**Two-row plastic chain conveyor for pallets**

**Who needs it**
- Builders of small assembly lines need a short, straight powered conveyor between stations. It carries flat-bottomed pallets on two narrow plastic-topped chain rows, leaving the middle open for work from below.

**Use**
- Pallets have two flat tracks, each 30 mm wide, 350 mm between centres. Steel must not rub on them.
- Load: 200 kg, spread over both rows.
- Speed: 4 to 6 m/min, one direction.
- A stop may hold all the pallets while the conveyor runs. The drive needs a quarter in reserve then, even if lubrication is neglected.
- Dry indoor hall, 5 to 40 °C, two shifts.

**Size and mass**
- Straight carrying length at least 1.4 m.
- At most 2.0 m long, 650 mm wide and 150 mm high overall, loose cable excluded.
- At most 35 kg, for two people to lift.

**Fits into**
- The line's level stands, which use M6 screws. Their positions differ from line to line.
- 220 V, 60 Hz three-phase supply. The line provides switching, overload protection and emergency stop.
- The machine before it guards the infeed end.

**Safety and service**
- At the discharge end, gaps beside and at the end of the moving rows: at most 5 mm.
- The discharge end's cover takes a 200 N push by hand without lasting bend.
- Hand tools take up 1% of chain stretch.

**Business**
- 300 a year, middle price class.
- The maker is a general machine builder with machining, sheet metal, welding and assembly. Suppliers offer castings, mouldings, profiles, coatings and catalogue drive parts.

## Design

## What the held pallet asks of the drive

200 kg weighs 1,962 N. I assume friction of 0.2 for dry chain rollers (0.14 oiled) and 0.2 between pallet and plastic.

- Travelling, dry: 0.2 × 1,962 = 392 N.
- All pallets held, dry: 0.4 × 1,962 = 785 N. This sizes the drive.
- Jam: the motor's whole starting torque lands on one chain.

At 4.6 m/min (0.077 m/s), 785 N needs 60 W. A 60 W motor with a gearhead of 70% efficiency gives 42 W and fails; 90 W gives 63 W, which leaves no reserve once chain weight and losses are added. With 100:1 and 1,650 rpm the output turns at 16.5 rpm, with about 36 N m rated and 60 N m starting, both estimates.

## Choosing the layout

| Question | Chosen | Alternative | Why it loses |
|---|---|---|---|
| Carrying row | No. 40 roller chain with snap-on acetal covers | all-plastic chain sliding on its bed | at a sliding friction of 0.3, 981 N × 44.6 mm = 44 N m with all pallets held, against 35 on rollers |
| Wheel | 22 teeth | 16 or 26 teeth | 16 gives 3.4 m/min; 26 needs 41 N m, against 35 |
| Return run | inside the rail | below the rail | needs more height and its own cover |
| Drive | one cross shaft | a motor for each row | nothing keeps the rows in step |
| Motor mounting | hollow gearhead on the shaft | foot mounting and coupling | needs alignment and more width |
| Tensioning | at the idlers | at the drive | bearings, motor and guard would all move |

Twenty-two teeth give a pitch circle of 89.24 mm. A loop of 274 pitches then puts the axes (274 − 22) / 2 × 12.7 = 1,600 mm apart.

## One rail section for both runs

Each rail is 40 × 100 × 1,496 mm. Its top channel holds a wear strip whose 7 mm rib fits between the chain's inner plates, 7.95 mm apart, so the rollers carry the load. The lower channel holds a strip on which the covers slide back. Two M6 nut slots in each side take the end plates, and stands at any position. A folded steel channel would need holes drilled to suit each line.

Polyethylene grows much more than aluminium: about 5 mm over 1.5 m from 20 to 40 °C. The top strip is therefore pinned at the idler end only. It has some 12 mm of room before the drive teeth.

No tie joins the rails apart from shaft and guard. That keeps the middle open, but the stands must hold the 350 mm spacing.

## Keeping two chains in phase

The C45 shaft is 25 mm thick between the rows and 20 mm under sprockets and bearings. Its keyways lie in one line. Each sprocket sits between a shoulder and a circlip. Its teeth stand in the middle of the hub, because a catalogue wheel with a one-sided hub doesn't suit the 40 mm between the end plates.

Self-aligning UFL004 units sit outside the outer plates. Set screws lock both rings to the shaft; the far pair is tightened last, with the rails at their spacing, so that no thrust is shut in.

The gearhead hangs on a 15 mm stub. A Z-shaped bracket stops it turning, through an eye resting on a bush 117 mm behind the shaft. At 60 N m the bush takes 60 / 0.117 = 513 N. The bracket floats 2 mm off the rail, so bending errors don't load the stub.

## Taking up stretch

Each idler runs on two sealed 6004 bearings. Its axle slides in slots in the end plates, pulled outward by two M5 screws. Travel is 25.5 mm out and 14.5 mm in. Moving out takes up 51 mm of the 3,480 mm loop, or 1.5%.

## A guard that pallets pass over

One 4 mm sheet covers the drive from above and from the discharge side. Between the chains a tongue carries on up the deck's 8° slope and ends 2.7 mm under the pallets. The gap widens in the direction of travel, which suits one direction only. The deck has no openings but the chains' slots: a 32 mm hole would save 25 g and let fingers in.

Below the deck the drive plates shut each chain in. They reach forward to within 3 mm of deck and skirt; plates that ended 48 mm in front of the shaft would leave 66 mm open to the skirt. Each outer plate also folds inward under its row, as a floor that leaves 4 mm to the rail, the inner plate and the skirt. A push of 200 N on the tip of an inner plate gives 200 × 123.5 / ((99 − 35) × 4² / 6) = 145 MPa beside its shaft hole, which S235 bears.

For 200 N on the middle of the brow, the lever to the front of the supporting flanges is 104 mm. Two tabs 26 mm wide see 20,800 / (2 × 26 × 4² / 6) = 150 MPa. Near a corner one tab may see about 300 MPa. That is above the 235 MPa of S235, so the guard is of S355MC, which takes its 4 mm bend radius and yields at 355 MPa. At 3 mm that tab would see 533 MPa.

## Materials and processes at 300 a year

| Pieces | Material | Process and what it asks |
|---|---|---|
| Rails | 6063-T6 | extruded, sawn, milled, drilled, anodised; constant section, 900 m a year |
| Wear and return strips | UHMW-PE | extruded profile, milled ends |
| End plates, motor bracket | S235, 3 and 4 mm | laser cut, bent where flanged, zinc plated; no dedicated tools |
| Guard | S355MC, 4 mm | laser cut, edges brushed, bent, powder coated |
| Shaft, axles, sprockets | C45 | turned; keyways, flats and teeth milled; hub keyway broached; blackened |
| Spacers, arm bush, end washer | 11SMnPb30 | turned from bar, blackened |
| Cross pins | 11SMnPb30 | sawn, tumbled and blackened |

Bought: covered chains, gearmotor, bearings, keys, circlips, dowels, clinch nuts and fasteners.

## Building it from the shaft outward

1. Slide strips, pins and nuts into the rails.
2. Press the dowels into the outer drive plates and bolt on the bearing units.
3. Build the first row's drive end round the shaft, then the second. Centre the inner plates' holes on the shaft before tightening their screws, since no dowels place them. Set the spacing and lock the far bearing.
4. Fit idlers, plates and tension screws.
5. Thread, close and tension the chains.
6. Fit the arm bush, slide on the gearmotor with its bracket, and wire it.
7. Lower the guard in front of the drive plates and push it back onto its flanges, since its skirt leans in; screw it down. Check the tongue with a straightedge across both chains and correct the tabs' bend if needed.

## Check against the brief

| Target | Verdict |
|---|---|
| Tracks 30 mm wide at 350 mm, no steel rubbing | met: acetal covers 23.5 mm wide at 350 mm, while the stands hold the spacing |
| 200 kg travelling | drive met: 18.6 N m dry with chain weight and losses, against 36; rail sag depends on the stands, to be tested |
| 4 to 6 m/min | met: 22 × 12.7 × 16.5 = 4.6 m/min |
| All held, a quarter in reserve | **missed**: dry 37 N m against 36, a factor of 0.98; oiled 31 N m, 1.15. Torque to be tested |
| Carrying length 1.4 m | met: 1,586 mm with the idlers fully in |
| 2.0 m × 650 × 150 mm | met: 1,810 mm with the idlers fully out, 583, 136; width and height to be checked with the stronger gearmotor |
| 35 kg | 30.9 kg estimated, to which the stronger gearmotor adds; to be weighed with it |
| M6 stands at any position | met by the side slots, between the end plates and clear of the gearmotor |
| 220 V, 60 Hz three-phase | met: 90 W, 0.6 A, and 1,650 rpm is a four-pole motor's speed at 60 Hz; the stronger gearmotor must be ordered for this supply too |
| 5 to 40 °C, two shifts | strip growth has room; wear to be tested |
| Gaps at most 5 mm | met except round the shaft: 4.5 mm beside a chain pushed fully to one side, 2 to 4 mm at the slot's end, 3 mm between guard and drive plates, 4 mm round the floors. Round the shaft, (35 − 25) / 2 = 5 mm leaves nothing for tolerances or an off-centre plate: the inner plates' holes must be made smaller |
| 200 N on the cover | met by calculation: 150 MPa on the middle of the brow, about 300 MPa in one tab near a corner, against a yield of 355 MPa; to be tested there and on the tongue |
| 1% stretch with hand tools | met: 1.5% |
| Price class | not costed; to be worked out for 300 a year with the stronger gearmotor before release |

The trade-offs, with what must change:

- A standing queue keeps its quarter in reserve only up to about 157 kg on dry rollers and 184 kg on oiled ones. The full load, held on dry rollers, slightly exceeds the rated torque. Until a gearmotor rated for at least 1.25 × 37 = 46.3 N m at this speed is fitted, heavier queues need a stopped motor. It costs size, weight and price, and the stub, all keys, the bracket and the idler plates must be worked out again for its starting torque.
- The guard is no step: its tabs yield at about 470 N on the middle of the brow, and at half that near a corner.
- Between the rows the shaft can still be touched from below. It is smooth there and turns at 16.5 rpm, but can still wind in a sleeve or hair. This stays open until a fixed tube covers it, which isn't in the model yet.
- The longer drive plates and their floors add 1.3 kg.
- A jam on the return run may bend the idler plates beside the tension screws: at 60 N m each screw pulls with 60 / 0.0446 = 1,345 N on a 3 mm flange. The flange must be worked out for the stronger gearmotor's pull, and thickened if it yields; to be tested.
- Changing a drive sprocket means opening the chain and removing guard and outer plate; on the motor's side the gearmotor comes off too.

The model that follows still has the 90 W gearmotor, the bare shaft and the inner plates' 35 mm holes, which hold up its release.

design.py (build123d, millimetres) builds the pieces and their assembly, and ends with product, the parts list, where each made piece names the folder of its shop programs. Its other words: bodies: what moves as one, the first standing still; joins: how the copies of a body hold; joints: a tree, each at 0 in the pose drawn; after: joints that move first; holds_by: the pair that keeps a setting, or hand, or load; flexible: thin and springy; stops: copies that meet at the end of a range; couples: gears, screws, belts and cables; cables: drawn only; order: each copy with the way it comes from, and how far; show: about six seconds of the product at work; stands: false if it is held, hung or bolted down; mounted: what a wall, door or bench holds; slack: loose by nature, but captive; along: threaded on before the wire is fixed; in_place: wound, tied or threaded where it sits; carries: the load of its use; yearly: how many are made in a year; spec: the ratings, loads, sizes and flows of such a product; drives: what moves each axis; tools: tool points with their payload; unit: two parts of one bought reducer or screw; harnesses: wires and cables with their ends, holds and runs, cut to length; tolerances: datums, sizes and fits that matter, by piece. Part 1 of 3:

FILE: design.py
import math

from build123d import *


# Snap-cover chain, as sold: roller chain ISO 606 No. 40 with an acetal cover on each extended pin
PITCH = 12.7
LINKS = 274
ROLLER_D = 7.92
LINK_INSIDE = 7.95
LINK_T = 1.5
LINK_PLAY = 0.15
INNER_LINK_H = 12
OUTER_LINK_H = 10.4
LINK_WAIST = 1.2
PIN_D = 3.97
PIN_L = 21.5  # 1.5 into each leg of a cover
PIN_PLAY = 0.08
LINK_CLIP = (21, 8, 0.6, 3)  # spring clip of the connecting link: long, wide, thick, its slit

# Sprockets for ISO 606 No. 40, with the teeth amid the hub: a stock wheel's one-sided hub doesn't fit between the end plates.
# At 16.5 rpm and a ninth of the chain's working load, C45 teeth need no hardening.
TEETH = 22
TOOTH_W = 7.2
TIP_D = 96
TOOTH_TAPER = (6, 1.5)
FLANK_SWEEP = 16
PITCH_R = PITCH / 2 / math.sin(math.pi / TEETH)
DRIVE_HUB_D = 38
DRIVE_HUB_W = 26
IDLER_HUB_D = 66
IDLER_HUB_W = 28
HUB_FILLET = 1.5

# Layout: x across, y from the idlers to the drive; heights count from the rails' underside
RATED_LOAD_KG = 200
RATED_LOAD_N = 9.81 * RATED_LOAD_KG
CHAIN_FRICTION = 0.2  # with the rollers run dry; about 0.14 while they are oiled
PALLET_FRICTION = 0.2  # on the covers, while a stop holds it
HAND_FORCE = 200
GAUGE = 350
ROWS = (-GAUGE / 2, GAUGE / 2)
RUN_LINKS = (LINKS - TEETH) // 2
AXIS_Y = RUN_LINKS * PITCH / 2
AXIS_Z = 62
RAIL_Z = 20  # the guard's skirt hangs this far under the rails
SHAFT_Z = RAIL_Z + AXIS_Z

# Chain cover, about its pin
COVER_W = 23.5
COVER_TOP = 9
COVER_CEILING = INNER_LINK_H / 2 + 0.05  # under load the roof rests on the inner plates
COVER_WALL = 2.5
COVER_LUG_R = 6.2
COVER_HEEL = 5.5
COVER_FRONT = 4
COVER_GAP = 0.3
COVER_TAIL = COVER_FRONT + COVER_GAP - PITCH
COVER_HOLE = 4.1
COVER_LEAD_IN = (1.7, 3.5)
COVER_LAP = (16, 3.5, 1.3)  # tongue that closes the gap to the next cover on the sprockets
COVER_LAP_TIP = 0.8  # thinner, so that it clears the next cover as they leave a sprocket

# Rail
RAIL_W = 40
RAIL_H = 100
RAIL_L = 1496
RAIL_WALL = 2.5
RAIL_CORNER_R = 0.4
TOP_MOUTH = 25
TOP_LIP = 3
TOP_FLOOR_Z = 82
RETURN_MOUTH = 22
RETURN_ROOF_Z = 26.5
CHANNEL_W = RAIL_W - 2 * RAIL_WALL
TOOTH_RELIEF = 12  # room for the idler's teeth when it is slackened

# Side slots for ISO 4032 and DIN 557 M6 nuts
SLOT_ZS = (40, 66)
SLOT_MOUTH = 6.2
SLOT_CAVITY = (6, 10.4)
SLOT_DEPTH = 11
SLOT_WALL = 2
SPARE_NUTS = 8  # in each rail, for the stands
SPARE_NUT_Y = -694
SPARE_NUT_PITCH = 11.6
SPARE_NUT_RUN = (-31, 1338)  # to the nuts of the idler plate and of the drive plate
SQUARE_NUT = (10, 5)  # DIN 557 M6

# Wear strips
STRIP_L = 1500  # pinned at the idler end, free to grow toward the drive
STRIP_PIN_AT = 6
STRIP_PIN_HOLE = (3.6, 6.5)
STRIP_FORK = (10, 17)
STRIP_PLAY = 0.8
STRIP_W = CHANNEL_W - STRIP_PLAY
STRIP_WALL = 4
STRIP_CORNER_R = 1
STRIP_ROOT_R = 2
RIB_RAMP = (15, 2.5)
RETURN_RAMP_ANGLE = 30
RETURN_RAMP_DROP = 8
RETURN_RAMP_RUN = RETURN_RAMP_DROP / math.tan(math.radians(RETURN_RAMP_ANGLE))
RIB_W = 7
RIB_H = 20.65
RETURN_T = 5.85
RETURN_H = 12

# End plates, about the sprocket's axis, y toward the nose; bends have an inner radius of one thickness
IDLER_PLATE_T = 3
DRIVE_PLATE_T = 4  # one diameter of M4 thread
DRIVE_FLANGE_Z = 99
DRIVE_FLANGE_W = 18  # clears the nut on the motor bracket's back
FLANGE_W = 20
FLANGE_HOLE_X = 11
FLANGE_CORNER_R = 4
SHEET_CORNER_R = 2
PLATE_NOSE = 50
PLATE_REAR = -81
IDLER_WEB_YS = (PLATE_REAR + 2 * IDLER_PLATE_T, PLATE_NOSE - 2 * IDLER_PLATE_T)
PLATE_TOP = RAIL_H - 2 * IDLER_PLATE_T
DRIVE_PLATE_TOP = DRIVE_FLANGE_Z - 2 * DRIVE_PLATE_T
PLATE_SLOPE_Y = 25
DRIVE_PLATE_CHIN = 112  # the drive plates end at most 3 from the guard's skirt and deck, so that no finger reaches the chain
DRIVE_PLATE_BROW = (123.5, 81.5)
DRIVE_PLATE_NOTCH_Y = 23  # one thickness in front of the top flange
DRIVE_FLOOR_YS = (-62, 110)  # from under the rail's end, where the return strip grows and shrinks, to the skirt
DRIVE_FLOOR_W = RAIL_W + 2 * DRIVE_PLATE_T
INNER_PLATE_REAR = -76
INNER_PLATE_CREST_Y = -48  # its top edge follows the guard's tongue to here
DRIVE_PLATE_REAR = -95
NOSE_FLANGE_H = 70
REAR_FLANGE_H = 91
TOP_FLANGE_YS = (-80, 19)
TOP_HOLE_YS = (-40, 0)
PLATE_SCREW_Y = -64
STRIP_SCREW_Y = RAIL_L / 2 + 3 / 2 - AXIS_Y  # the M3 shanks also stop the plate on the rail's end
STRIP_SCREW_ZS = (6, 87)
TAKE_UP_IN = 14.5
TAKE_UP_OUT = 25.5
TAKE_UP_PLAY = 0.4

# Two ISO 2338 dowels lock each outer drive plate to its rail
DOWEL = (6, 10)
DOWEL_ZS = (20, (SLOT_ZS[1] + SLOT_CAVITY[1] / 2 + SLOT_WALL + TOP_FLOOR_Z - RAIL_WALL) / 2)  # both clear the rail's webs
DOWEL_HOLES = (5.98, 6.05)  # reamed: tight in the plate, sliding in the rail

# A sawn pin crosses each rail's idler end and anchors the top wear strip; the plates keep it in
CROSS_PIN_D = 8
CROSS_PIN_L = RAIL_W - 0.6
CROSS_HOLE_D = 8.2
CROSS_PIN_Y = -70
CROSS_PIN_Z = 88
STRIP_ANCHOR_AT = (STRIP_PIN_AT + STRIP_SCREW_Y - CROSS_PIN_Y, CROSS_PIN_Z - TOP_FLOOR_Z)

# Idler bearings: bore, outside, width, inner ring's outside
IDLER_BEARING = (20, 42, 12, 27)  # 6004
LEAD_IN = 0.5
SLIP_FIT = 0.02
OUTER_RING_FIT = 0.01  # M7 seat: the outer rings turn under the load and are tight
OUTER_RING_LIMITS = (-0.025, 0)  # ISO 286 M7, from the bearing's outside
INNER_RING_PLAY = 0.015  # g6 seat: the inner rings stand still and slide on
EDGE_BREAK = 0.2

# Between an idler's bearings: circlip DIN 472 42 x 1.75 and shim ring DIN 988 20 x 28 x 1.8
BORE_CLIP_GROOVE = (44.5, 1.85)
BORE_CLIP_T = 1.75
BORE_CLIP_WIDTHS = (4.1, 2.3)  # at the back, beside the lugs
BORE_CLIP_LUG = 5.9
BORE_CLIP_LUG_ANGLE = 20
BORE_CLIP_HOLE = 2.5
SHIM_D = 28
SHIM_T = 1.8
IDLER_BEARING_OUT = SHIM_T / 2 + IDLER_BEARING[2]

# Idler axle: one bar, whose ends slide in the plates' slots
AXLE_D = 19.8
AXLE_L = 76
AXLE_END_PLAY = 0.3
AXLE_SEAT_D = IDLER_BEARING[0] - INNER_RING_PLAY
AXLE_SEAT_L = 2 * (IDLER_BEARING_OUT - LEAD_IN)
AXLE_SLOT = (TAKE_UP_IN + AXLE_D + TAKE_UP_OUT, AXLE_D + TAKE_UP_PLAY)
AXLE_SLOT_AT = ((TAKE_UP_OUT - TAKE_UP_IN) / 2, AXIS_Z)
SLEEVE_D = 26
SLEEVE_BORE = IDLER_BEARING[0]
SPACER_L = RAIL_W / 2 - IDLER_BEARING_OUT - AXLE_END_PLAY
TENSION_X = RAIL_W / 2 + FLANGE_HOLE_X
TENSION_PITCH = 0.8
TENSION_L = 75
TENSION_FLATS = 8

# Self-aligning oval flanged bearing unit UFL004, one on each outer drive plate
UNIT_BORE = 20
UNIT_FLANGE = (90, 55, 8)
UNIT_BOLTS = 71
UNIT_HOLE = 10
UNIT_HUB = (52, 50, 15)  # across at the flange and at the top, high
UNIT_MIDDLE = 8
UNIT_SEAT_D = 42
UNIT_OUTER_W = 12
UNIT_INNER = (26, 1, 22)  # across, from, to
UNIT_BALLS = (31, 6)  # circle, size
UNIT_GRUB_Z = 18
UNIT_GRUB_ANGLES = (0, -120)
UNIT_X = (GAUGE + RAIL_W) / 2 + DRIVE_PLATE_T
SHAFT_HOLE_D = 35

# Two set screws lock each unit's ring to the shaft; the first bears on a flat, which allows 2 each way for the gauge
GRUB_L = 5
GRUB_FLAT_L = 8
GRUB_FLAT_R = 9.5  # from the axis
GRUB_FLAT_XS = [side * (UNIT_X + UNIT_GRUB_Z) for side in (-1, 1)]

# The far unit's closed cap snaps into a groove behind the housing's rim; heights count from the plate
UNIT_RIM_D = 48
UNIT_GROOVE = (47, 11, 12.5)  # across, from, to
UNIT_CAP_TOP = 29
UNIT_CAP_WALL = 1.5
UNIT_CAP_EDGE_R = 4
UNIT_CAP_RAMP = 1
UNIT_CAP_NOTCH = (6, 1)  # for the screwdriver that pries it off

# Drive shaft; DIN 6885 keys: width, length, depth in the shaft, depth in the hub
SHAFT_D = 25
JOURNAL_D = UNIT_BORE - SLIP_FIT
SPROCKET_BORE = UNIT_BORE  # H7
SPROCKET_END_PLAY = 0.1
SHOULDER_X = (GAUGE - DRIVE_HUB_W) / 2
CIRCLIP_X = SHOULDER_X + DRIVE_HUB_W + SPROCKET_END_PLAY
UNDERCUT = (0.4, 0.2, 2, 15)  # DIN 509 E: radius, depth, width, run-out angle
CENTRE_HOLE = (7, 60)
STUB_D = 15
STUB_L = 70  # 1 shorter than the hollow shaft, which the end screw draws against the shoulder
STUB_TAP = (13, 17)  # M5: depth of the thread and of its core hole
END_WASHER = (22, 4)
STUB_FILLET = 0.8
SPROCKET_KEY = (6, 20, 3.5, 2.8)
MOTOR_KEY = (5, 50, 3, 2.3)
MOTOR_KEY_X = -254
KEYWAY_CORNER_R = 0.25  # DIN 6885, in the sprockets' hubs
KEYWAYS = [(MOTOR_KEY_X, STUB_D, MOTOR_KEY), *[(x, UNIT_BORE, SPROCKET_KEY) for x in ROWS]]
CIRCLIP_GROOVE = (19, 1.3)  # DIN 471 20 x 1.2
CIRCLIP_T = 1.2

# Guard, about the drive axis, from the top flanges
GUARD_T = 4  # so that the tabs bear a hand's force on the brow
GUARD_BEND_R = 4
GUARD_W = GAUGE + RAIL_W + 2 * FLANGE_W
GUARD_STOP_PLAY = 0.3  # the rails' ends square the tabs until they are screwed down
GUARD_REAR = RAIL_L / 2 + GUARD_STOP_PLAY - AXIS_Y
GUARD_KNEE = 20
GUARD_SLOPE = 8
GUARD_TONGUE = 71  # from the knee up the slope: its edge lies 2.7 under the pallets, too close for a finger
GUARD_DECK = 112
GUARD_SKIRT = 108.5
GUARD_SLOT_W = 28
GUARD_SLOT_END = 46
GUARD_SCREW_HOLE = 5
GUARD_SCREW_X = (GAUGE + RAIL_W) / 2 + FLANGE_HOLE_X
GUARD_CORNER_R = 3
GUARD_EDGE_BREAK = 0.3
GUARD_RELIEF = (20, 2.5)  # radius, depth: in the tab's edge behind the motor bracket

# Motor bracket, about the drive axis, from the rail's face: the gearmotor hangs on the shaft, and this is its torque arm
BRACKET_T = 4
BRACKET_R = 4
BRACKET_OFFSET = 28
BRACKET_FLOAT = 2  # between its foot and the rail
BRACKET_YS = (-128, -102, 46)  # heel, step, toe
BRACKET_ZS = (-12, 104)
BRACKET_TAPER = ((-85, -12), (-42, 20))
BRACKET_SCREW_Y = -117
BRACKET_EYE_D = 13
ARM_BUSH = (12, BRACKET_T + 2 * BRACKET_FLOAT)  # screwed to the rail's upper slot; the eye rests on it
BRACKET_EYE_Z = SLOT_ZS[1] - (BRACKET_EYE_D - ARM_BUSH[0]) / 2
GEAR_FACE = GAUGE / 2 + RAIL_W / 2 + BRACKET_OFFSET
JOURNAL_END_X = GEAR_FACE

# Self-clinching M6 nuts in the back of the bracket: across, high
CLINCH_BODY = (11, 4)
CLINCH_SHANK = (8.7, 0.9)

# Gearmotor, about its output axis, from its flange
GEAR_RATIO = 100
MOTOR_RPM = 1650
MOTOR_AMPS = 0.6
RATED_TORQUE = 36  # an estimate, at 70% efficiency
STARTING_TORQUE = 60  # an estimate
GEAR_FLANGE = (80, 6)
GEAR_BOLTS = 64
ARM_BOLTS = [(-GEAR_BOLTS / 2, side * GEAR_BOLTS / 2) for side in (-1, 1)]  # the torque arm takes the two holes on its side
GEAR_BOLT_ROOM = 11
GEAR_CORNER_R = 8
GEAR_EDGE_R = 2
CASE_EDGE_R = 2.5
NECK_EDGE_R = 4
RATING_PLATE = (60, 28)
CAUTION_PLATE = (38, 36)
CASE_PLATE_X = -40
CASE_PLATE_T = 0.5
GEAR_HEAD_L = 75
GEAR_HEAD_H = 70
GEAR_CROWN_YS = (-26, 23)
GEAR_CROWN_R = 4
GEAR_LEDGE_Z = 20
GEAR_NOSE_R = 3
GEAR_THROAT = (-14, 20)  # where the underside sweeps down to the neck: y, radius
GEAR_BOSS = (12, 5)  # across, high
CASE_TAP = 8  # depth of the small threads
GEAR_NECK_YS = (-77, -40)
HOLLOW_SHAFT_D = 25
HOLLOW_SHAFT_L = STUB_L + 1
HOLLOW_SHAFT_COLLAR = (32, 27, 26)  # across, long, its middle: locates it in the case, beside the pinion
RUNNING_PLAY = 0.1
SHAFT_CAP = (54, 50, 9)  # across at the foot and at the top, high
SHAFT_CAP_EDGE_R = 4
SHAFT_CAP_WALL = 1.5
SHAFT_CAP_EAR = 9
SHAFT_CAP_SCREW_Y = 30
MOTOR_X = -45
MOTOR_Z = -18
MOTOR_D = 84
MOTOR_FLANGE_T = 7
MOTOR_BOLTS = 70
MOTOR_BOLT_TAP = 12
MOTOR_END_Y = -182
SHIELD_Y = -169
SHIELD_LUG_W = 14
ROTOR_SHAFT_D = 10
COWL_YS = (-204, -166)
COWL_D = 98
COWL_W = 87  # across its four flats
COWL_BLEND = 12
COWL_EDGE_R = 3
COWL_WALL = 1
COWL_SCREW_Y = -177
VENT_D = 55
VENT_RINGS = 3
VENT_W = 4.5
VENT_WEB = 3
FAN_D = 74
FAN_YS = (-200, -185)
FAN_BLADES = 8
FAN_BLADE_L = 16
FAN_WALL = 1.5
BOX_Y = -113
BOX_SIZE = (56, 54)
BOX_XS = (-123, -88)
BOX_WALL = 2.5
BOX_CORNER_R = 4
BOX_SEAT = (48, 46, 12)
BOX_BOSS = 8
GASKET_T = 1
GASKET_SQUEEZE = 0.2
LID_X = BOX_XS[0] - GASKET_T + GASKET_SQUEEZE
BOX_LID_T = 8
LID_CEILING_X = LID_X - BOX_LID_T + BOX_WALL
LID_BOSS = 9
LID_SCREW_SEAT = (6.4, 2)  # across, thick
LID_PLATE = (32, 6, 0.3)
LID_PLATE_Z = 20
BOX_SCREWS = ((-23, 22), (23, -22))
GLAND_X = -109
GLAND_Y = BOX_Y - BOX_SIZE[0] / 2
GLAND_BOSS = (22, 7)
GLAND_BODY = (18, 23, 4)  # across, long, radius of the dome
GLAND_FLATS = 19
GLAND_HEXAGONS = ((0, 5.5), (7, 8))
GLAND_GRIP = 15
TERMINAL_X = -103
TERMINAL_Y = -98  # 6.5 of air from the screws' heads to the wall
TERMINAL_ZS = (-11, -1, 9)
TERMINAL_YS = (-105, -92)  # the block
TERMINAL_BARRIER = (1.5, 8)
EARTH_Y = -92
EARTH_Z = 20

# Earth bosses: one for the cord, and one at each end of the lead that bonds the lid across its gasket
CORD_EARTH = (TERMINAL_X, EARTH_Y, MOTOR_Z + EARTH_Z)
BOX_EARTH = (TERMINAL_X, -131, -37)
LID_EARTH = (LID_CEILING_X + CASE_TAP, -128, -7)
BOND_L = 85
BOND_LOOP = [(-110, -106, -37), (-120, -94, -28), (-123, -93, -15), (-121, -104, -6)]

# Supply cord, from the gearmotor's origin: wound loosely round the motor, then hanging
CORD_D = 8
CORD_L = 1460
JACKET_INSIDE = 8
BOX_CORE_LS = (29, 25, 28, 50)  # the earth core has the most slack, so that it lets go last
TAIL_CORE_LS = (78, 74, 70, 84)
CORD_LEAD = [(-107, -188, -30), (-97, -196, -56), (-77, -178, -70), (-55, -145, -67), (-27, -124, -62)]
CORD_TURNS = [
    [(-1, -118, -38), (3, -116, -5), (-15, -104, 28), (-47, -80, 38), (-81, -68, 28), (-95, -66, -8), (-94, -66, -48), (-75, -76, -68), (-37, -102, -68)],
    [(-1, -130, -48), (5, -130, -8), (-15, -118, 28), (-49, -94, 38), (-83, -79, 26), (-96, -76, -8), (-99, -78, -50), (-75, -96, -72), (-33, -126, -72)],
    [(1, -144, -48), (5, -148, -6), (-12, -136, 20), (-35, -124, 35), (-58, -111, 42), (-78, -101, 41), (-101, -88, 33)],
]
CORD_TAIL = [(-128, -70, 11), (-146, -56, -24), (-165, -35, -79), (-182, -16, -148), (-188, -12, -205)]
CORD_END = (-185, -16, -254)
CORE_ENDS = {"L1": (-157, -12, -324), "L2": (-177, -20, -326), "L3": (-184, -12, -322), "PE": (-180, -8, -330)}

# Socket cap screws ISO 4762: head diameter, key; clearance holes
CAP_HEADS = {3: (5.5, 2.5), 4: (7, 3), 5: (8.5, 4), 6: (10, 5)}
CLEAR = {3: 3.4, 4: 4.5, 5: 5.5, 6: 6.6, 8: 9}
SPRING_WASHER_T = 1.6
PLATE_WASHER_T = 1.6
WASHER_T = 0.8
STRIP_WASHER_T = 1
LOCK_WASHER_T = 1.2
LID_WASHER_T = 0.4
LUG_T = 0.8

ON_BASE = (Align.CENTER, Align.CENTER, Align.MIN)
UNDER_TOP = (Align.CENTER, Align.CENTER, Align.MAX)
UPWARD = (Align.CENTER, Align.MIN)
INWARD = (Align.MAX, Align.CENTER)


# Frame

def make_rail():
    cavity_d, cavity_h = SLOT_CAVITY
    with BuildPart() as rail:
        with BuildSketch(Plane.XZ) as section:
            Rectangle(RAIL_W, RAIL_H, align=UPWARD)
            # Return channel, core and top channel
            for low, high in ((RAIL_WALL, RETURN_ROOF_Z), (RETURN_ROOF_Z + RAIL_WALL, TOP_FLOOR_Z - RAIL_WALL), (TOP_FLOOR_Z, RAIL_H - TOP_LIP)):
                with Locations((0, low)):
                    Rectangle(CHANNEL_W, high - low, align=UPWARD, mode=Mode.SUBTRACT)
            Rectangle(RETURN_MOUTH, RAIL_WALL, align=UPWARD, mode=Mode.SUBTRACT)
            with Locations((0, RAIL_H - TOP_LIP)):
                Rectangle(TOP_MOUTH, TOP_LIP, align=UPWARD, mode=Mode.SUBTRACT)
            # Slots for ISO 4032 and DIN 557 M6 nuts
            with Locations(*[Location((side * RAIL_W / 2, z), 90 - 90 * side) for side in (-1, 1) for z in SLOT_ZS]):
                Rectangle(RAIL_WALL + cavity_d + SLOT_WALL, cavity_h + 2 * SLOT_WALL, align=INWARD)
                Rectangle(SLOT_DEPTH + SLOT_WALL, SLOT_MOUTH + 2 * SLOT_WALL, align=INWARD)
                Rectangle(SLOT_DEPTH, SLOT_MOUTH, align=INWARD, mode=Mode.SUBTRACT)
                with Locations((-RAIL_WALL, 0)):
                    Rectangle(cavity_d, cavity_h, align=INWARD, mode=Mode.SUBTRACT)
            fillet(section.vertices(), RAIL_CORNER_R)
        extrude(amount=RAIL_L / 2, both=True)
        with BuildSketch(Plane.XY.offset(TOP_FLOOR_Z)):
            with Locations((0, -RAIL_L / 2)):
                SlotOverall(2 * TOOTH_RELIEF, TOOTH_RELIEF, rotation=90)
        extrude(amount=-RAIL_WALL, mode=Mode.SUBTRACT)
        # Pin holes through both walls, so that a rail serves either row
        with BuildSketch(Plane.YZ):
            with Locations(*[(AXIS_Y + PLATE_SCREW_Y, z) for z in DOWEL_ZS]):
                Circle(DOWEL_HOLES[1] / 2)
            with Locations((-AXIS_Y - CROSS_PIN_Y, CROSS_PIN_Z)):
                Circle(CROSS_HOLE_D / 2)
        extrude(amount=RAIL_W / 2, both=True, mode=Mode.SUBTRACT)
    return rail.part


def strip_ramps(start, top, run, drop):
    """The lead-in at both ends of a wear strip's running face."""
    with BuildSketch(Plane.YZ) as ramps:
        Polygon((start, top - drop), (start + run, top), (start, top), align=None)
        Polygon((STRIP_L - run, top), (STRIP_L, top - drop), (STRIP_L, top), align=None)
    return ramps.sketch


def strip_pins(z):
    return [Location((side * STRIP_W / 2, STRIP_PIN_AT, z), (0, 90 * side, 0)) for side in (-1, 1)]


def make_top_wear_strip():
    # The chain's rollers run on the rib; the fork clears the idler's teeth
    deck = RAIL_H - TOP_LIP - TOP_FLOOR_Z - STRIP_PLAY
    hollow = (STRIP_W - RIB_W) / 2 - STRIP_WALL
    fork_w, fork_l = STRIP_FORK
    hole_d, hole_depth = STRIP_PIN_HOLE
    with BuildPart() as strip:
        with BuildSketch(Plane.XZ) as section:
            Rectangle(STRIP_W, deck, align=UPWARD)
            fillet(section.vertices(), STRIP_CORNER_R)
            Rectangle(RIB_W, RIB_H, align=UPWARD)
            with GridLocations(RIB_W + hollow, 0, 2, 1):
                RectangleRounded(hollow, 2 * (deck - STRIP_WALL), STRIP_ROOT_R, mode=Mode.SUBTRACT)
            fillet(section.vertices().sort_by_distance((0, deck))[:2], STRIP_CORNER_R)
        extrude(amount=-STRIP_L)
        with BuildSketch():
            SlotOverall(2 * fork_l, fork_w, rotation=90)
        extrude(amount=RIB_H, mode=Mode.SUBTRACT)
        extrude(strip_ramps(fork_l - fork_w / 2, RIB_H, *RIB_RAMP), amount=RIB_W / 2, both=True, mode=Mode.SUBTRACT)
        with Locations(*strip_pins(STRIP_SCREW_ZS[1] - TOP_FLOOR_Z)):
            Hole(hole_d / 2, hole_depth)
        # The cross pin takes the chain's drag on both walls and the rib
        with Locations(Location((0, *STRIP_ANCHOR_AT), (0, 90, 0))):
            Hole(CROSS_HOLE_D / 2)
    return strip.part


def make_return_strip():
    # The covers slide back in this trough
    hole_d, hole_depth = STRIP_PIN_HOLE
    with BuildPart() as strip:
        with BuildSketch(Plane.XZ) as section:
            Rectangle(STRIP_W, RETURN_H, align=UPWARD)
            with Locations((0, RETURN_T)):
                Rectangle(TOP_MOUTH, RETURN_H, align=UPWARD, mode=Mode.SUBTRACT)
            fillet(section.vertices(), STRIP_CORNER_R)
        extrude(amount=-STRIP_L)
        extrude(strip_ramps(0, RETURN_H, RETURN_RAMP_RUN, RETURN_RAMP_DROP), amount=STRIP_W / 2, both=True, mode=Mode.SUBTRACT)
        with Locations(*strip_pins(STRIP_SCREW_ZS[0] - RAIL_WALL)):
            Hole(hole_d / 2, hole_depth)
    return strip.part


# End plates: x = 0 lies on the rail's side, and the flanges turn outward, all but the drive plates' floors

def plate_web(rear, nose, top):
    """The flat of an end plate, with the holes for its rail screws."""
    with BuildSketch(Plane.YZ) as web:
        Polygon((rear, 0), (nose, 0), (nose, top + PLATE_SLOPE_Y - nose), (PLATE_SLOPE_Y, top), (rear, top), align=None)
        with Locations(*[(PLATE_SCREW_Y, z) for z in SLOT_ZS]):
            Circle(CLEAR[6] / 2, mode=Mode.SUBTRACT)
    return web.sketch


def drive_web(rear, flanged):
    """The flat of a drive plate, with its free corners rounded; a flanged one carries a bearing unit."""
    top = DRIVE_PLATE_TOP if flanged else PLATE_TOP
    # Its top edge follows the guard: from the notch at the flange's end, or from under the tongue
    start = DRIVE_PLATE_NOTCH_Y if flanged else INNER_PLATE_CREST_Y
    brow_y, brow_z = DRIVE_PLATE_BROW
    crest = brow_z + (brow_y - start) * math.tan(math.radians(GUARD_SLOPE))
    foot = start if flanged else start + top - crest
    with BuildSketch(Plane.YZ) as web:
        Polygon((rear, 0), (DRIVE_PLATE_CHIN, 0), (brow_y, brow_z), (start, crest), (foot, top), (rear, top), align=None)
        corners = web.face().outer_wire().vertices().sort_by_distance((rear, top))
        fillet(corners[1:] if flanged else corners, SHEET_CORNER_R)
        with Locations(*[(PLATE_SCREW_Y, z) for z in SLOT_ZS]):
            Circle(CLEAR[6] / 2, mode=Mode.SUBTRACT)
        with Locations((0, AXIS_Z)):
            Circle(SHAFT_HOLE_D / 2, mode=Mode.SUBTRACT)
            if flanged:
                with GridLocations(UNIT_BOLTS, 0, 2, 1):
                    Circle(CLEAR[8] / 2, mode=Mode.SUBTRACT)  # for a UFL004
    return web.sketch


def flange(root, outward, length, thickness, width=FLANGE_W):
    """A bend and its flange, centred on the point root of the web's edge."""
    edge = Plane(root, x_dir=(1, 0, 0), z_dir=Vector(1, 0, 0).cross(Vector(outward)))
    outside = 2 * thickness
    with BuildPart() as fold:
        with BuildSketch(edge):
            with Locations((outside, 0)):
                Circle(outside)
                Circle(thickness, mode=Mode.SUBTRACT)
            Rectangle(outside, outside, align=Align.MIN, mode=Mode.INTERSECT)
            with Locations((outside, thickness)):
                Rectangle(width - outside, thickness, align=Align.MIN)
        extrude(amount=length / 2, both=True)
        fillet(fold.edges().group_by(Axis.X)[-1].filter_by(Axis(root, outward)), FLANGE_CORNER_R)
    return fold.part


def top_flange(rear, top, thickness, width):
    front = TOP_FLANGE_YS[1]
    with BuildPart() as fold:
        add(flange((0, (rear + front) / 2, top), (0, 0, 1), front - rear, thickness, width))
        with Locations(*[(FLANGE_HOLE_X, y, RAIL_H) for y in TOP_HOLE_YS]):
            Hole(4 / 2)  # M4
    return fold.part


def make_idler_plate_right():
    rear, nose = IDLER_WEB_YS
    with BuildPart() as plate:
        extrude(plate_web(rear, nose, PLATE_TOP), amount=IDLER_PLATE_T)
        add(flange((0, nose, NOSE_FLANGE_H / 2), (0, 1, 0), NOSE_FLANGE_H, IDLER_PLATE_T))
        add(flange((0, rear, REAR_FLANGE_H / 2), (0, -1, 0), REAR_FLANGE_H, IDLER_PLATE_T))
        add(top_flange(TOP_FLANGE_YS[0], PLATE_TOP, IDLER_PLATE_T, FLANGE_W))
        with BuildSketch(Plane.YZ):
            with Locations(AXLE_SLOT_AT):
                Rectangle(*AXLE_SLOT)
            with Locations(*[(STRIP_SCREW_Y, z) for z in STRIP_SCREW_ZS]):
                Circle(3 / 2)  # M3
        extrude(amount=IDLER_PLATE_T, mode=Mode.SUBTRACT)
        with Locations(Location((FLANGE_HOLE_X, 0, AXIS_Z), (90, 0, 0))):
            Hole(CLEAR[5] / 2)
    return plate.part


def make_idler_plate_left():
    with BuildPart() as plate:
        mirror(make_idler_plate_right(), about=Plane.YZ)
    return plate.part


def make_inner_drive_plate():
    with BuildPart() as plate:
        extrude(drive_web(INNER_PLATE_REAR, flanged=False), amount=DRIVE_PLATE_T)
    return plate.part


def make_drive_plate_right():
    with BuildPart() as plate:
        extrude(drive_web(DRIVE_PLATE_REAR, flanged=True), amount=DRIVE_PLATE_T)
        add(top_flange(DRIVE_PLATE_REAR, DRIVE_PLATE_TOP, DRIVE_PLATE_T, DRIVE_FLANGE_W))
        # The floor turns inward, under the row
        rear, front = DRIVE_FLOOR_YS
        mirror(flange((0, (rear + front) / 2, 0), (0, 0, -1), front - rear, DRIVE_PLATE_T, DRIVE_FLOOR_W), about=Plane.YZ.offset(DRIVE_PLATE_T / 2))
        with BuildSketch(Plane.YZ):
            with Locations(*[(PLATE_SCREW_Y, z) for z in DOWEL_ZS]):
                Circle(DOWEL_HOLES[0] / 2)
        extrude(amount=DRIVE_PLATE_T, mode=Mode.SUBTRACT)
    return plate.part


def make_drive_plate_left():
    with BuildPart() as plate:
        mirror(make_drive_plate_right(), about=Plane.YZ)
    return plate.part


# Sprockets, shafts and sleeves, each about its own z

def tooth_gap():
    """The ISO 606 gap for No. 40 chain that lies on +y: left flank, roller seat, right flank."""
    seat, flank = 0.505 * ROLLER_D, 0.12 * ROLLER_D * (TEETH + 2)
    seat_angle = 70 - 45 / TEETH
    with BuildLine():
        root = CenterArc((0, PITCH_R), seat, -90 - seat_angle, 2 * seat_angle)
        left = JernArc(root @ 0, -(root % 0), flank, FLANK_SWEEP)
        right = JernArc(root @ 1, root % 1, flank, -FLANK_SWEEP)
    return left, root, right


def toothed_wheel(hub_d, hub_w):
    taper_h, taper_w = TOOTH_TAPER
    left, root, right = tooth_gap()
    with BuildSketch() as gap:
        with BuildLine():
            add([left, root, right])
            Line(left @ 1, right @ 1)
        make_face()
    with BuildPart() as wheel:
        with BuildSketch(Plane.XZ) as half:
            Polygon((0, 0), (TIP_D / 2, 0), (TIP_D / 2, TOOTH_W / 2 - taper_w), (TIP_D / 2 - taper_h, TOOTH_W / 2), (0, TOOTH_W / 2), align=None)
            Rectangle(hub_d / 2, hub_w / 2, align=Align.MIN)
            fillet(half.vertices().sort_by_distance((hub_d / 2, TOOTH_W / 2))[0], HUB_FILLET)
            chamfer(half.vertices().sort_by_distance((hub_d / 2, hub_w / 2))[0], LEAD_IN)
            mirror(about=Plane.XZ)
        revolve(axis=Axis.Z)
        with BuildSketch():
            with PolarLocations(0, TEETH):
                add(gap.sketch)
        extrude(amount=TOOTH_W, both=True, mode=Mode.SUBTRACT)
    return wheel.part


def rims(builder, d):
    """The round edges of that diameter, from the lowest up."""
    return builder.edges().filter_by(GeomType.CIRCLE).filter_by(lambda edge: math.isclose(edge.radius, d / 2)).sort_by(Axis.Z)


def make_drive_sprocket():
    key_w, _, _, key_depth = SPROCKET_KEY
    with BuildPart() as sprocket:
        add(toothed_wheel(DRIVE_HUB_D, DRIVE_HUB_W))
        Hole(SPROCKET_BORE / 2)
        chamfer(rims(sprocket, SPROCKET_BORE), LEAD_IN)
        with BuildSketch():
            RectangleRounded(key_w, SPROCKET_BORE / 2 + key_depth, KEYWAY_CORNER_R, align=UPWARD)  # DIN 6885
        extrude(amount=DRIVE_HUB_W / 2, both=True, mode=Mode.SUBTRACT)
    return sprocket.part


def make_idler_sprocket():
    seat_d = IDLER_BEARING[1] - OUTER_RING_FIT
    groove_d, groove_w = BORE_CLIP_GROOVE
    with BuildPart() as sprocket:
        add(toothed_wheel(IDLER_HUB_D, IDLER_HUB_W))
        # One seat for two 6004 bearings, which stop on a DIN 472 circlip in its middle
        Hole(seat_d / 2)
        chamfer(rims(sprocket, seat_d), LEAD_IN)
        Cylinder(groove_d / 2, groove_w, mode=Mode.SUBTRACT)
    return sprocket.part


def make_drive_shaft():
    groove_d, groove_w = CIRCLIP_GROOVE
    undercut_r, undercut_h, undercut_w, run_out = UNDERCUT
    centre_d, centre_angle = CENTRE_HOLE
    stub_end = Plane.YX.offset(JOURNAL_END_X + STUB_L)
    with BuildPart() as shaft:
        Cylinder(SHAFT_D / 2, 2 * SHOULDER_X)
        # Journals for sprockets and UFL004 units, then the stub for the gearhead
        Cylinder(JOURNAL_D / 2, 2 * JOURNAL_END_X)
        with Locations((0, 0, -JOURNAL_END_X)):
            Cylinder((STUB_D - SLIP_FIT) / 2, STUB_L, align=UNDER_TOP)
        fillet(rims(shaft, STUB_D - SLIP_FIT)[-1], STUB_FILLET)
        chamfer([rims(shaft, STUB_D - SLIP_FIT)[0], *rims(shaft, SHAFT_D), rims(shaft, JOURNAL_D)[0], rims(shaft, JOURNAL_D)[-1]], LEAD_IN)
        # Undercuts at the shoulders and DIN 471 grooves
        with BuildSketch(Plane.XZ) as grooves:
            with Locations((JOURNAL_D / 2, SHOULDER_X)):
                Polygon((0, 0), (0, undercut_w), (-undercut_h, undercut_w - undercut_h / math.tan(math.radians(run_out))), (-undercut_h, 0), align=None)
                Rectangle(undercut_r, undercut_w, align=Align.MIN)
            fillet(grooves.vertices().sort_by_distance((0, SHOULDER_X))[0], undercut_r)
            with Locations((groove_d / 2, CIRCLIP_X)):
                Rectangle(JOURNAL_D - groove_d, groove_w, align=Align.MIN)
            mirror(about=Plane.XZ)
        revolve(axis=Axis.Z, mode=Mode.SUBTRACT)
        # Centres
        with Locations(Plane.XY.offset(JOURNAL_END_X), stub_end):
            Cone(0, centre_d / 2, centre_d / 2 / math.tan(math.radians(centre_angle / 2)), align=UNDER_TOP, mode=Mode.SUBTRACT)
        with Locations(stub_end):
            CounterBoreHole(4.2 / 2, 5 / 2, *STUB_TAP)  # M5
        # Flats for the bearing units' set screws
        with BuildSketch(Plane.ZX.offset(GRUB_FLAT_R)):
            with Locations(*[(z, 0) for z in GRUB_FLAT_XS]):
                Rectangle(GRUB_FLAT_L, UNIT_BORE)
        extrude(amount=UNIT_BORE / 2, mode=Mode.SUBTRACT)
        # DIN 6885 keyways in one line keep the two chains in phase
        for z, seat_d, (width, length, depth, _) in KEYWAYS:
            with BuildSketch(Plane.ZX.offset(seat_d / 2 - depth)):
                with Locations((z, 0)):
                    SlotOverall(length, width)
            extrude(amount=depth, mode=Mode.SUBTRACT)
    return shaft.part


def make_idler_axle():
    with BuildPart() as axle:
        Cylinder(AXLE_D / 2, AXLE_L)
        chamfer(rims(axle, AXLE_D), LEAD_IN)
        # Seat for two 6004 bearings, with a lead-in at each end
        Cylinder(AXLE_SEAT_D / 2, AXLE_SEAT_L)
        with Locations(Plane.XY.offset(AXLE_SEAT_L / 2), Plane.YX.offset(AXLE_SEAT_L / 2)):
            Cone(AXLE_SEAT_D / 2, AXLE_D / 2, LEAD_IN, align=ON_BASE)
        with Locations(*[Location((0, 0, side * TENSION_X), (0, 90, 0)) for side in (-1, 1)]):
            Hole(5 / 2)  # M5
    return axle.part


def sleeve(bore, outside, length):
    with BuildPart() as tube:
        Cylinder(outside / 2, length, align=ON_BASE)
        Hole(bore / 2)
        chamfer(tube.edges().filter_by(GeomType.CIRCLE), EDGE_BREAK)
    return tube.part


def make_idler_spacer():
    # Centres the idler between its plates
    return sleeve(SLEEVE_BORE, SLEEVE_D, SPACER_L)


def make_arm_bush():
    return sleeve(CLEAR[6], *ARM_BUSH)


def make_end_washer():
    return sleeve(CLEAR[5], *END_WASHER)


def make_cross_pin():
    with BuildPart() as pin:
        Cylinder(CROSS_PIN_D / 2, CROSS_PIN_L)
    return pin.part


# Guard and motor bracket

def sheet_edges(builder, thickness):
    """The edges that run through a sheet."""
    return builder.edges().filter_by(GeomType.LINE).filter_by(lambda edge: math.isclose(edge.length, thickness))


def sheet_corners(builder, thickness, places):
    """The edges through a sheet that lie nearest to those places."""
    return [sheet_edges(builder, thickness).sort_by_distance(place)[0] for place in places]


def make_guard():
    down = Vector(1, 0).rotate(Axis.Z, -GUARD_SLOPE)
    knee = Vector(GUARD_KNEE, GUARD_T)
    brow = knee + down * GUARD_DECK
    hem = brow + down.rotate(Axis.Z, -90) * GUARD_SKIRT
    deck = Plane((0, knee.X, knee.Y), x_dir=(1, 0, 0), z_dir=(0, -down.Y, down.X))
    slot_end = GUARD_SLOT_END - GUARD_KNEE
    relief_r, relief_depth = GUARD_RELIEF
    with BuildPart() as guard:
        # Fixing tabs, deck and skirt
        with BuildSketch(Plane.YZ):
            with BuildLine():
                FilletPolyline((GUARD_REAR, GUARD_T), knee, brow, hem, radius=GUARD_BEND_R + GUARD_T)
                offset(amount=GUARD_T, side=Side.RIGHT)
            make_face()
        extrude(amount=GUARD_W / 2, both=True)
        with Locations(deck * Pos(0, slot_end)):
            Box(GAUGE + GUARD_SLOT_W, 2 * GUARD_DECK, GUARD_SKIRT, align=(Align.CENTER, Align.MAX, Align.CENTER), mode=Mode.SUBTRACT)
        # Only the tabs are bent at the knee: the tongue between the chains carries on up the deck's slope
        with BuildSketch(deck):
            with Locations((0, -GUARD_TONGUE)):
                Rectangle(GAUGE - GUARD_SLOT_W, GUARD_TONGUE + slot_end, align=UPWARD)
        extrude(amount=-GUARD_T)
        slot_sides = ((GAUGE - GUARD_SLOT_W) / 2, (GAUGE + GUARD_SLOT_W) / 2)
        corners = [(GUARD_W / 2, hem.X, hem.Y), (GUARD_W / 2, GUARD_REAR, 0), *[(x, y, 0) for x in slot_sides for y in (GUARD_REAR, GUARD_SLOT_END)]]
        fillet(sheet_corners(guard, GUARD_T, [(side * x, y, z) for side in (-1, 1) for x, y, z in corners]), GUARD_CORNER_R)
        # The gearmotor floats on the shaft, so the tab stays clear of its bracket's upper clinch nut
        with BuildSketch():
            with Locations((relief_depth - GUARD_W / 2, ARM_BOLTS[1][0])):
                Circle(relief_r, align=INWARD)
        extrude(amount=GUARD_T, mode=Mode.SUBTRACT)
        # Hands meet the cut edges, so they are broken on both faces
        across_sheet = sheet_edges(guard, GUARD_T)
        cut_faces = [face for face in guard.faces() if any(edge in across_sheet for edge in face.edges())]
        chamfer([edge for face in cut_faces for edge in face.edges() if edge not in across_sheet], GUARD_EDGE_BREAK)
        with Locations(*[(side * GUARD_SCREW_X, y, GUARD_T) for side in (-1, 1) for y in TOP_HOLE_YS]):
            Hole(GUARD_SCREW_HOLE / 2, GUARD_T)
    return guard.part


def make_motor_bracket():
    heel, step, toe = BRACKET_YS
    low, high = BRACKET_ZS
    taper_foot, taper_top = BRACKET_TAPER
    inside = BRACKET_T - BRACKET_OFFSET
    sole, instep = -BRACKET_FLOAT, -BRACKET_FLOAT - BRACKET_T
    with BuildPart() as bracket:
        with BuildSketch(Plane.XY.offset(low)) as section:
            Polygon((sole, heel), (sole, step + BRACKET_T), (inside, step + BRACKET_T), (inside, toe), (-BRACKET_OFFSET, toe), (-BRACKET_OFFSET, step), (instep, step), (instep, heel), align=None)
            for corner, radius in (((instep, step), BRACKET_R), ((inside, step + BRACKET_T), BRACKET_R), ((sole, step + BRACKET_T), BRACKET_R + BRACKET_T), ((-BRACKET_OFFSET, step), BRACKET_R + BRACKET_T)):
                fillet(section.vertices().sort_by_distance(corner)[0], radius)
        extrude(amount=high - low)
        with BuildSketch(Plane.YZ):
            with Locations((BRACKET_SCREW_Y, BRACKET_EYE_Z)):
                Circle(BRACKET_EYE_D / 2)
            with Locations((0, AXIS_Z)):
                Circle(SHAFT_HOLE_D / 2)
                with Locations(*ARM_BOLTS):
                    Circle(CLINCH_SHANK[0] / 2)
            Polygon(taper_foot, (toe, low), (toe, taper_top[1]), taper_top, align=None)
        extrude(amount=-BRACKET_OFFSET, mode=Mode.SUBTRACT)
        corners = [(sole, heel, low), (sole, heel, high), *[(inside, y, z) for y, z in (taper_foot, taper_top, (toe, taper_top[1]), (toe, high))]]
        fillet(sheet_corners(bracket, BRACKET_T, corners), SHEET_CORNER_R)
    return bracket.part


# Chain

def pin_places():
    """Each pin of a loop, from the top of the idler on: y is the way it travels, z points out of the loop."""
    run = [Pos(0, k * PITCH - AXIS_Y, PITCH_R) for k in range(RUN_LINKS)]
    wrap = [Pos(0, AXIS_Y) * Rot(X=-k * 360 / TEETH) * Pos(Z=PITCH_R) for k in range(TEETH // 2)]
    return [Rot(X=half) * place for half in (0, 180) for place in run + wrap]


def link_places():
    pins = [place.position for place in pin_places()]
    return [Plane((a + b) / 2, x_dir=b - a, z_dir=(1, 0, 0)).location for a, b in zip(pins, pins[1:] + pins[:1])]


def link_plates(height, inside):
    with BuildPart() as plates:
        with BuildSketch(Plane.XY.offset(inside / 2)):
            SlotCenterToCenter(PITCH, height)
            with GridLocations(0, height + PITCH - 2 * LINK_WAIST, 1, 2):
                Circle(PITCH / 2, mode=Mode.SUBTRACT)
        extrude(amount=LINK_T)
        mirror(about=Plane.XY)
    return plates.part

def chain_cover():
    """One to each pin: the round nose of each leg turns in the hollow tail of the next."""
    inside = COVER_W / 2 - COVER_WALL
    lead_w, lead_h = COVER_LEAD_IN
    lap_w, lap_l, lap_t = COVER_LAP
    with BuildPart() as cover:
        with BuildSketch(Plane.YZ):
            Polygon((-COVER_HEEL, -COVER_LUG_R), (0, -COVER_LUG_R), (COVER_FRONT, 0), (COVER_FRONT, COVER_TOP), (COVER_TAIL, COVER_TOP), (COVER_TAIL, 0), (-COVER_LUG_R, 0), align=None)
            Circle(COVER_LUG_R)
            with Locations((-PITCH, 0)):
                Circle(PITCH - COVER_LUG_R, mode=Mode.SUBTRACT)
        extrude(amount=COVER_W / 2, both=True)
        chamfer(cover.edges().group_by(Axis.Z)[-1].filter_by(Axis.Y), LEAD_IN)
        # Room for the links; the lead-ins spread the legs over the pin's ends
        with BuildSketch(Plane.XZ):
            Polygon((0, -COVER_LUG_R), (inside + lead_w, -COVER_LUG_R), (inside, lead_h - COVER_LUG_R), (inside, COVER_CEILING), (0, COVER_CEILING), align=None)
            mirror(about=Plane.YZ)
        extrude(amount=PITCH, both=True, mode=Mode.SUBTRACT)
        # The tongue, and the room under the tail for the tongue that follows
        with BuildSketch(Plane.YZ):
            with Locations((COVER_FRONT, COVER_CEILING)):
                Polygon((0, 0), (lap_l, 0), (lap_l, COVER_LAP_TIP), (0, lap_t), align=None)
        extrude(amount=lap_w / 2, both=True)
        with Locations((0, COVER_TAIL + lap_l / 2, COVER_CEILING)):
            Box(lap_w + 2 * COVER_GAP, lap_l, lap_t + COVER_GAP, align=ON_BASE, mode=Mode.SUBTRACT)
        with Locations(Plane.YZ):
            Hole(COVER_HOLE / 2)
    return cover.part.solid()


def make_roller_chain():
    clip_l, clip_w, clip_t, clip_slit = LINK_CLIP
    outer_inside = LINK_INSIDE + 2 * (LINK_T + LINK_PLAY)
    with BuildPart() as inner:
        add(link_plates(INNER_LINK_H, LINK_INSIDE))
        with GridLocations(PITCH, 0, 2, 1):
            Cylinder(ROLLER_D / 2, LINK_INSIDE)
            Hole((PIN_D + PIN_PLAY) / 2)
    with BuildPart() as outer:
        add(link_plates(OUTER_LINK_H, outer_inside))
        with GridLocations(PITCH, 0, 2, 1):
            Cylinder(PIN_D / 2, PIN_L)
    # The last link connects the loop; the closed end of its clip leads
    with BuildPart() as connecting:
        add(outer.part)
        with BuildSketch(Plane.XY.offset(outer_inside / 2 + LINK_T)):
            SlotOverall(clip_l, clip_w)
            with Locations((PITCH / 2, 0)):
                Rectangle(clip_l, clip_slit, align=INWARD, mode=Mode.SUBTRACT)
        extrude(amount=clip_t)
    links = [inner.part.solid(), outer.part.solid()] * (LINKS // 2)
    links[-1] = connecting.part.solid()
    covers = [chain_cover()] * LINKS
    return Part([solid.moved(place) for solid, place in zip(links + covers, link_places() + pin_places())])


# Gearmotor, bought: right-angle hypoid gearhead with a hollow shaft, on a 90 W three-phase motor

def motor_plane(y):
    """Square to the motor's axis, looking toward the fan."""
    return Plane((MOTOR_X, y, MOTOR_Z), x_dir=(1, 0, 0), z_dir=(0, -1, 0))


def motor_bolts(y):
    return [motor_plane(y).location * place for place in GridLocations(MOTOR_BOLTS, MOTOR_BOLTS, 2, 2).local_locations]


def box_plane(x):
    """Through the middle of the terminal box, looking toward the motor."""
    return Plane((x, BOX_Y, MOTOR_Z), x_dir=(0, 1, 0), z_dir=(1, 0, 0))


def gear_head_outline():
    """Seen along the output shaft: a crown over the wheel, a ledge and a square nose in front, a flat underside that sweeps down to the neck."""
    flange_w, flange_t = GEAR_FLANGE
    crown_rear, crown_front = GEAR_CROWN_YS
    throat_y, throat_r = GEAR_THROAT
    top, nose = GEAR_HEAD_H / 2, flange_w / 2
    rear, neck_top, neck_bottom = GEAR_NECK_YS[1] - GEAR_CORNER_R, MOTOR_Z + MOTOR_D / 2, MOTOR_Z - MOTOR_D / 2
    throat = [(throat_y, -top)]
    front = [(nose, -top), (nose, GEAR_LEDGE_Z)]
    crown = [(crown_front, GEAR_LEDGE_Z), (crown_front, top), (crown_rear, top), (crown_rear, neck_top)]
    with BuildSketch(Plane.YZ.offset(-flange_t)) as outline:
        Polygon((rear, neck_bottom), *throat, *front, *crown, (rear, neck_top), align=None)
        for corners, radius in ((throat, throat_r), (front, GEAR_NOSE_R), (crown, GEAR_CROWN_R)):
            fillet([outline.vertices().sort_by_distance(corner)[0] for corner in corners], radius)
    return outline.sketch


def make_gear_case():
    flange_w, flange_t = GEAR_FLANGE
    neck_rear, neck_front = GEAR_NECK_YS
    boss_d, boss_h = GEAR_BOSS
    collar_d, collar_l, collar_at = HOLLOW_SHAFT_COLLAR
    with BuildPart() as neck:
        with BuildSketch(motor_plane(neck_front)):
            RectangleRounded(MOTOR_D, MOTOR_D, GEAR_CORNER_R)
        extrude(amount=neck_front - neck_rear)
        fillet(neck.edges().group_by(Axis.Y)[-1], NECK_EDGE_R)
        with Locations(*motor_bolts(neck_rear)):
            Hole(5 / 2, MOTOR_BOLT_TAP)  # M5
    with BuildPart() as case:
        extrude(gear_head_outline(), amount=flange_t - GEAR_HEAD_L)
        fillet(case.edges().group_by(Axis.X)[0].sort_by(Axis.Y)[1:], CASE_EDGE_R)
        # Its rear corners follow the neck's
        with BuildSketch(motor_plane(neck_front)):
            Circle(MOTOR_D)
            RectangleRounded(MOTOR_D, MOTOR_D, GEAR_CORNER_R, mode=Mode.SUBTRACT)
        extrude(amount=GEAR_CORNER_R, mode=Mode.SUBTRACT)
        # Cast boss on the outer face, in the crown's rear corner
        with BuildSketch(Plane.YZ.offset(CASE_EDGE_R - GEAR_HEAD_L)):
            with Locations((GEAR_CROWN_YS[0] + LEAD_IN, GEAR_HEAD_H / 2 - LEAD_IN)):
                Circle(boss_d / 2, align=(Align.MIN, Align.MAX))
        extrude(amount=-boss_h - CASE_EDGE_R)
        fillet(case.edges().group_by(Axis.X)[0], CASE_EDGE_R)
        add(neck.part)
        with BuildSketch(Plane.YZ):
            RectangleRounded(flange_w, flange_w, GEAR_CORNER_R)
            with Locations(*ARM_BOLTS, (GEAR_BOLTS / 2, GEAR_BOLTS / 2)):
                Circle(CLEAR[6] / 2, mode=Mode.SUBTRACT)
        extrude(amount=-flange_t)
        # The lower screw lies in a counterbore
        with BuildSketch(Plane.YZ.offset(-flange_t)):
            with Locations(ARM_BOLTS[0]):
                Circle(GEAR_BOLT_ROOM / 2)
        extrude(amount=-GEAR_HEAD_L, mode=Mode.SUBTRACT)
        with Locations(Plane.ZY.offset(collar_at)):
            Hole((HOLLOW_SHAFT_D + RUNNING_PLAY) / 2)
            Cylinder((collar_d + RUNNING_PLAY) / 2, collar_l + RUNNING_PLAY, mode=Mode.SUBTRACT)
        with Locations(Plane.ZY.offset(GEAR_HEAD_L)):
            with GridLocations(0, 2 * SHAFT_CAP_SCREW_Y, 1, 2):
                Hole(3 / 2, CASE_TAP)  # M3
        with BuildSketch(motor_plane(neck_rear)):
            Circle((ROTOR_SHAFT_D + RUNNING_PLAY) / 2)
        extrude(amount=neck_rear - RUNNING_PLAY, mode=Mode.SUBTRACT)
        # Rating plate on the nose, caution plate on the crown
        for face, size in ((Plane((0, flange_w / 2, 0), x_dir=(1, 0, 0), z_dir=(0, 1, 0)), RATING_PLATE), (Plane.XY.offset(GEAR_HEAD_H / 2), CAUTION_PLATE)):
            with BuildSketch(face):
                with Locations((CASE_PLATE_X, 0)):
                    RectangleRounded(*size, SHEET_CORNER_R)
            extrude(amount=CASE_PLATE_T)
    return case.part


def make_hollow_shaft():
    key_w, _, _, key_depth = MOTOR_KEY
    collar_d, collar_l, collar_at = HOLLOW_SHAFT_COLLAR
    with BuildPart() as shaft:
        with BuildSketch(Plane.YZ):
            Circle(HOLLOW_SHAFT_D / 2)
        extrude(amount=-HOLLOW_SHAFT_L)
        with Locations(Plane.ZY.offset(collar_at)):
            Cylinder(collar_d / 2, collar_l)
            Hole(STUB_D / 2)
        chamfer(rims(shaft, STUB_D), STUB_FILLET)
        with BuildSketch(Plane.YZ):
            Rectangle(key_w, STUB_D / 2 + key_depth, align=UPWARD)  # DIN 6885
        extrude(amount=-HOLLOW_SHAFT_L, mode=Mode.SUBTRACT)
    return shaft.part


def make_shaft_cap():
    # A drafted dome with an ear for each of its two screws
    foot_d, top_d, height = SHAFT_CAP
    seat = Plane.ZY.offset(GEAR_HEAD_L)
    with BuildPart() as cap:
        with Locations(seat):
            Cone(foot_d / 2, top_d / 2, height, align=ON_BASE)
        fillet(cap.edges().sort_by(Axis.X)[0], SHAFT_CAP_EDGE_R)
        offset(amount=-SHAFT_CAP_WALL, openings=cap.faces().sort_by(Axis.X)[-1])
        with BuildSketch(seat):
            SlotCenterToCenter(2 * SHAFT_CAP_SCREW_Y, SHAFT_CAP_EAR, rotation=90)
            Circle((foot_d - SHAFT_CAP_WALL) / 2, mode=Mode.SUBTRACT)
            with GridLocations(0, 2 * SHAFT_CAP_SCREW_Y, 1, 2):
                Circle(CLEAR[3] / 2, mode=Mode.SUBTRACT)
        extrude(amount=SHAFT_CAP_WALL)
    return cap.part


def make_motor_frame():
    front = GEAR_NECK_YS[0]
    seat_l, seat_h, seat_t = BOX_SEAT
    with BuildPart() as frame:
        with BuildSketch(motor_plane(front)):
            Circle(MOTOR_D / 2)
        extrude(amount=front - MOTOR_END_Y)
        with BuildSketch(motor_plane(front)):
            RectangleRounded(MOTOR_D, MOTOR_D, GEAR_CORNER_R)
        extrude(amount=MOTOR_FLANGE_T)
        with Locations(*motor_bolts(front)):
            Hole(CLEAR[5] / 2)
        # Lugs on the end shield carry the cowl, and the air leaves between them
        with BuildSketch(motor_plane(SHIELD_Y)):
            with PolarLocations(0, 2, angular_range=180):
                Rectangle(COWL_W - 2 * COWL_WALL, SHIELD_LUG_W)
        extrude(amount=SHIELD_Y - MOTOR_END_Y)
        with BuildSketch(box_plane(BOX_XS[1])):
            RectangleRounded(seat_l, seat_h, BOX_CORNER_R)
        extrude(amount=seat_t)
        with Locations(motor_plane(front)):
            Hole((ROTOR_SHAFT_D + RUNNING_PLAY) / 2)
        with Locations(*[(MOTOR_X, COWL_SCREW_Y, MOTOR_Z + side * COWL_W / 2) for side in (-1, 1)]):
            Hole(3 / 2, COWL_WALL + CASE_TAP)  # M3
    return frame.part
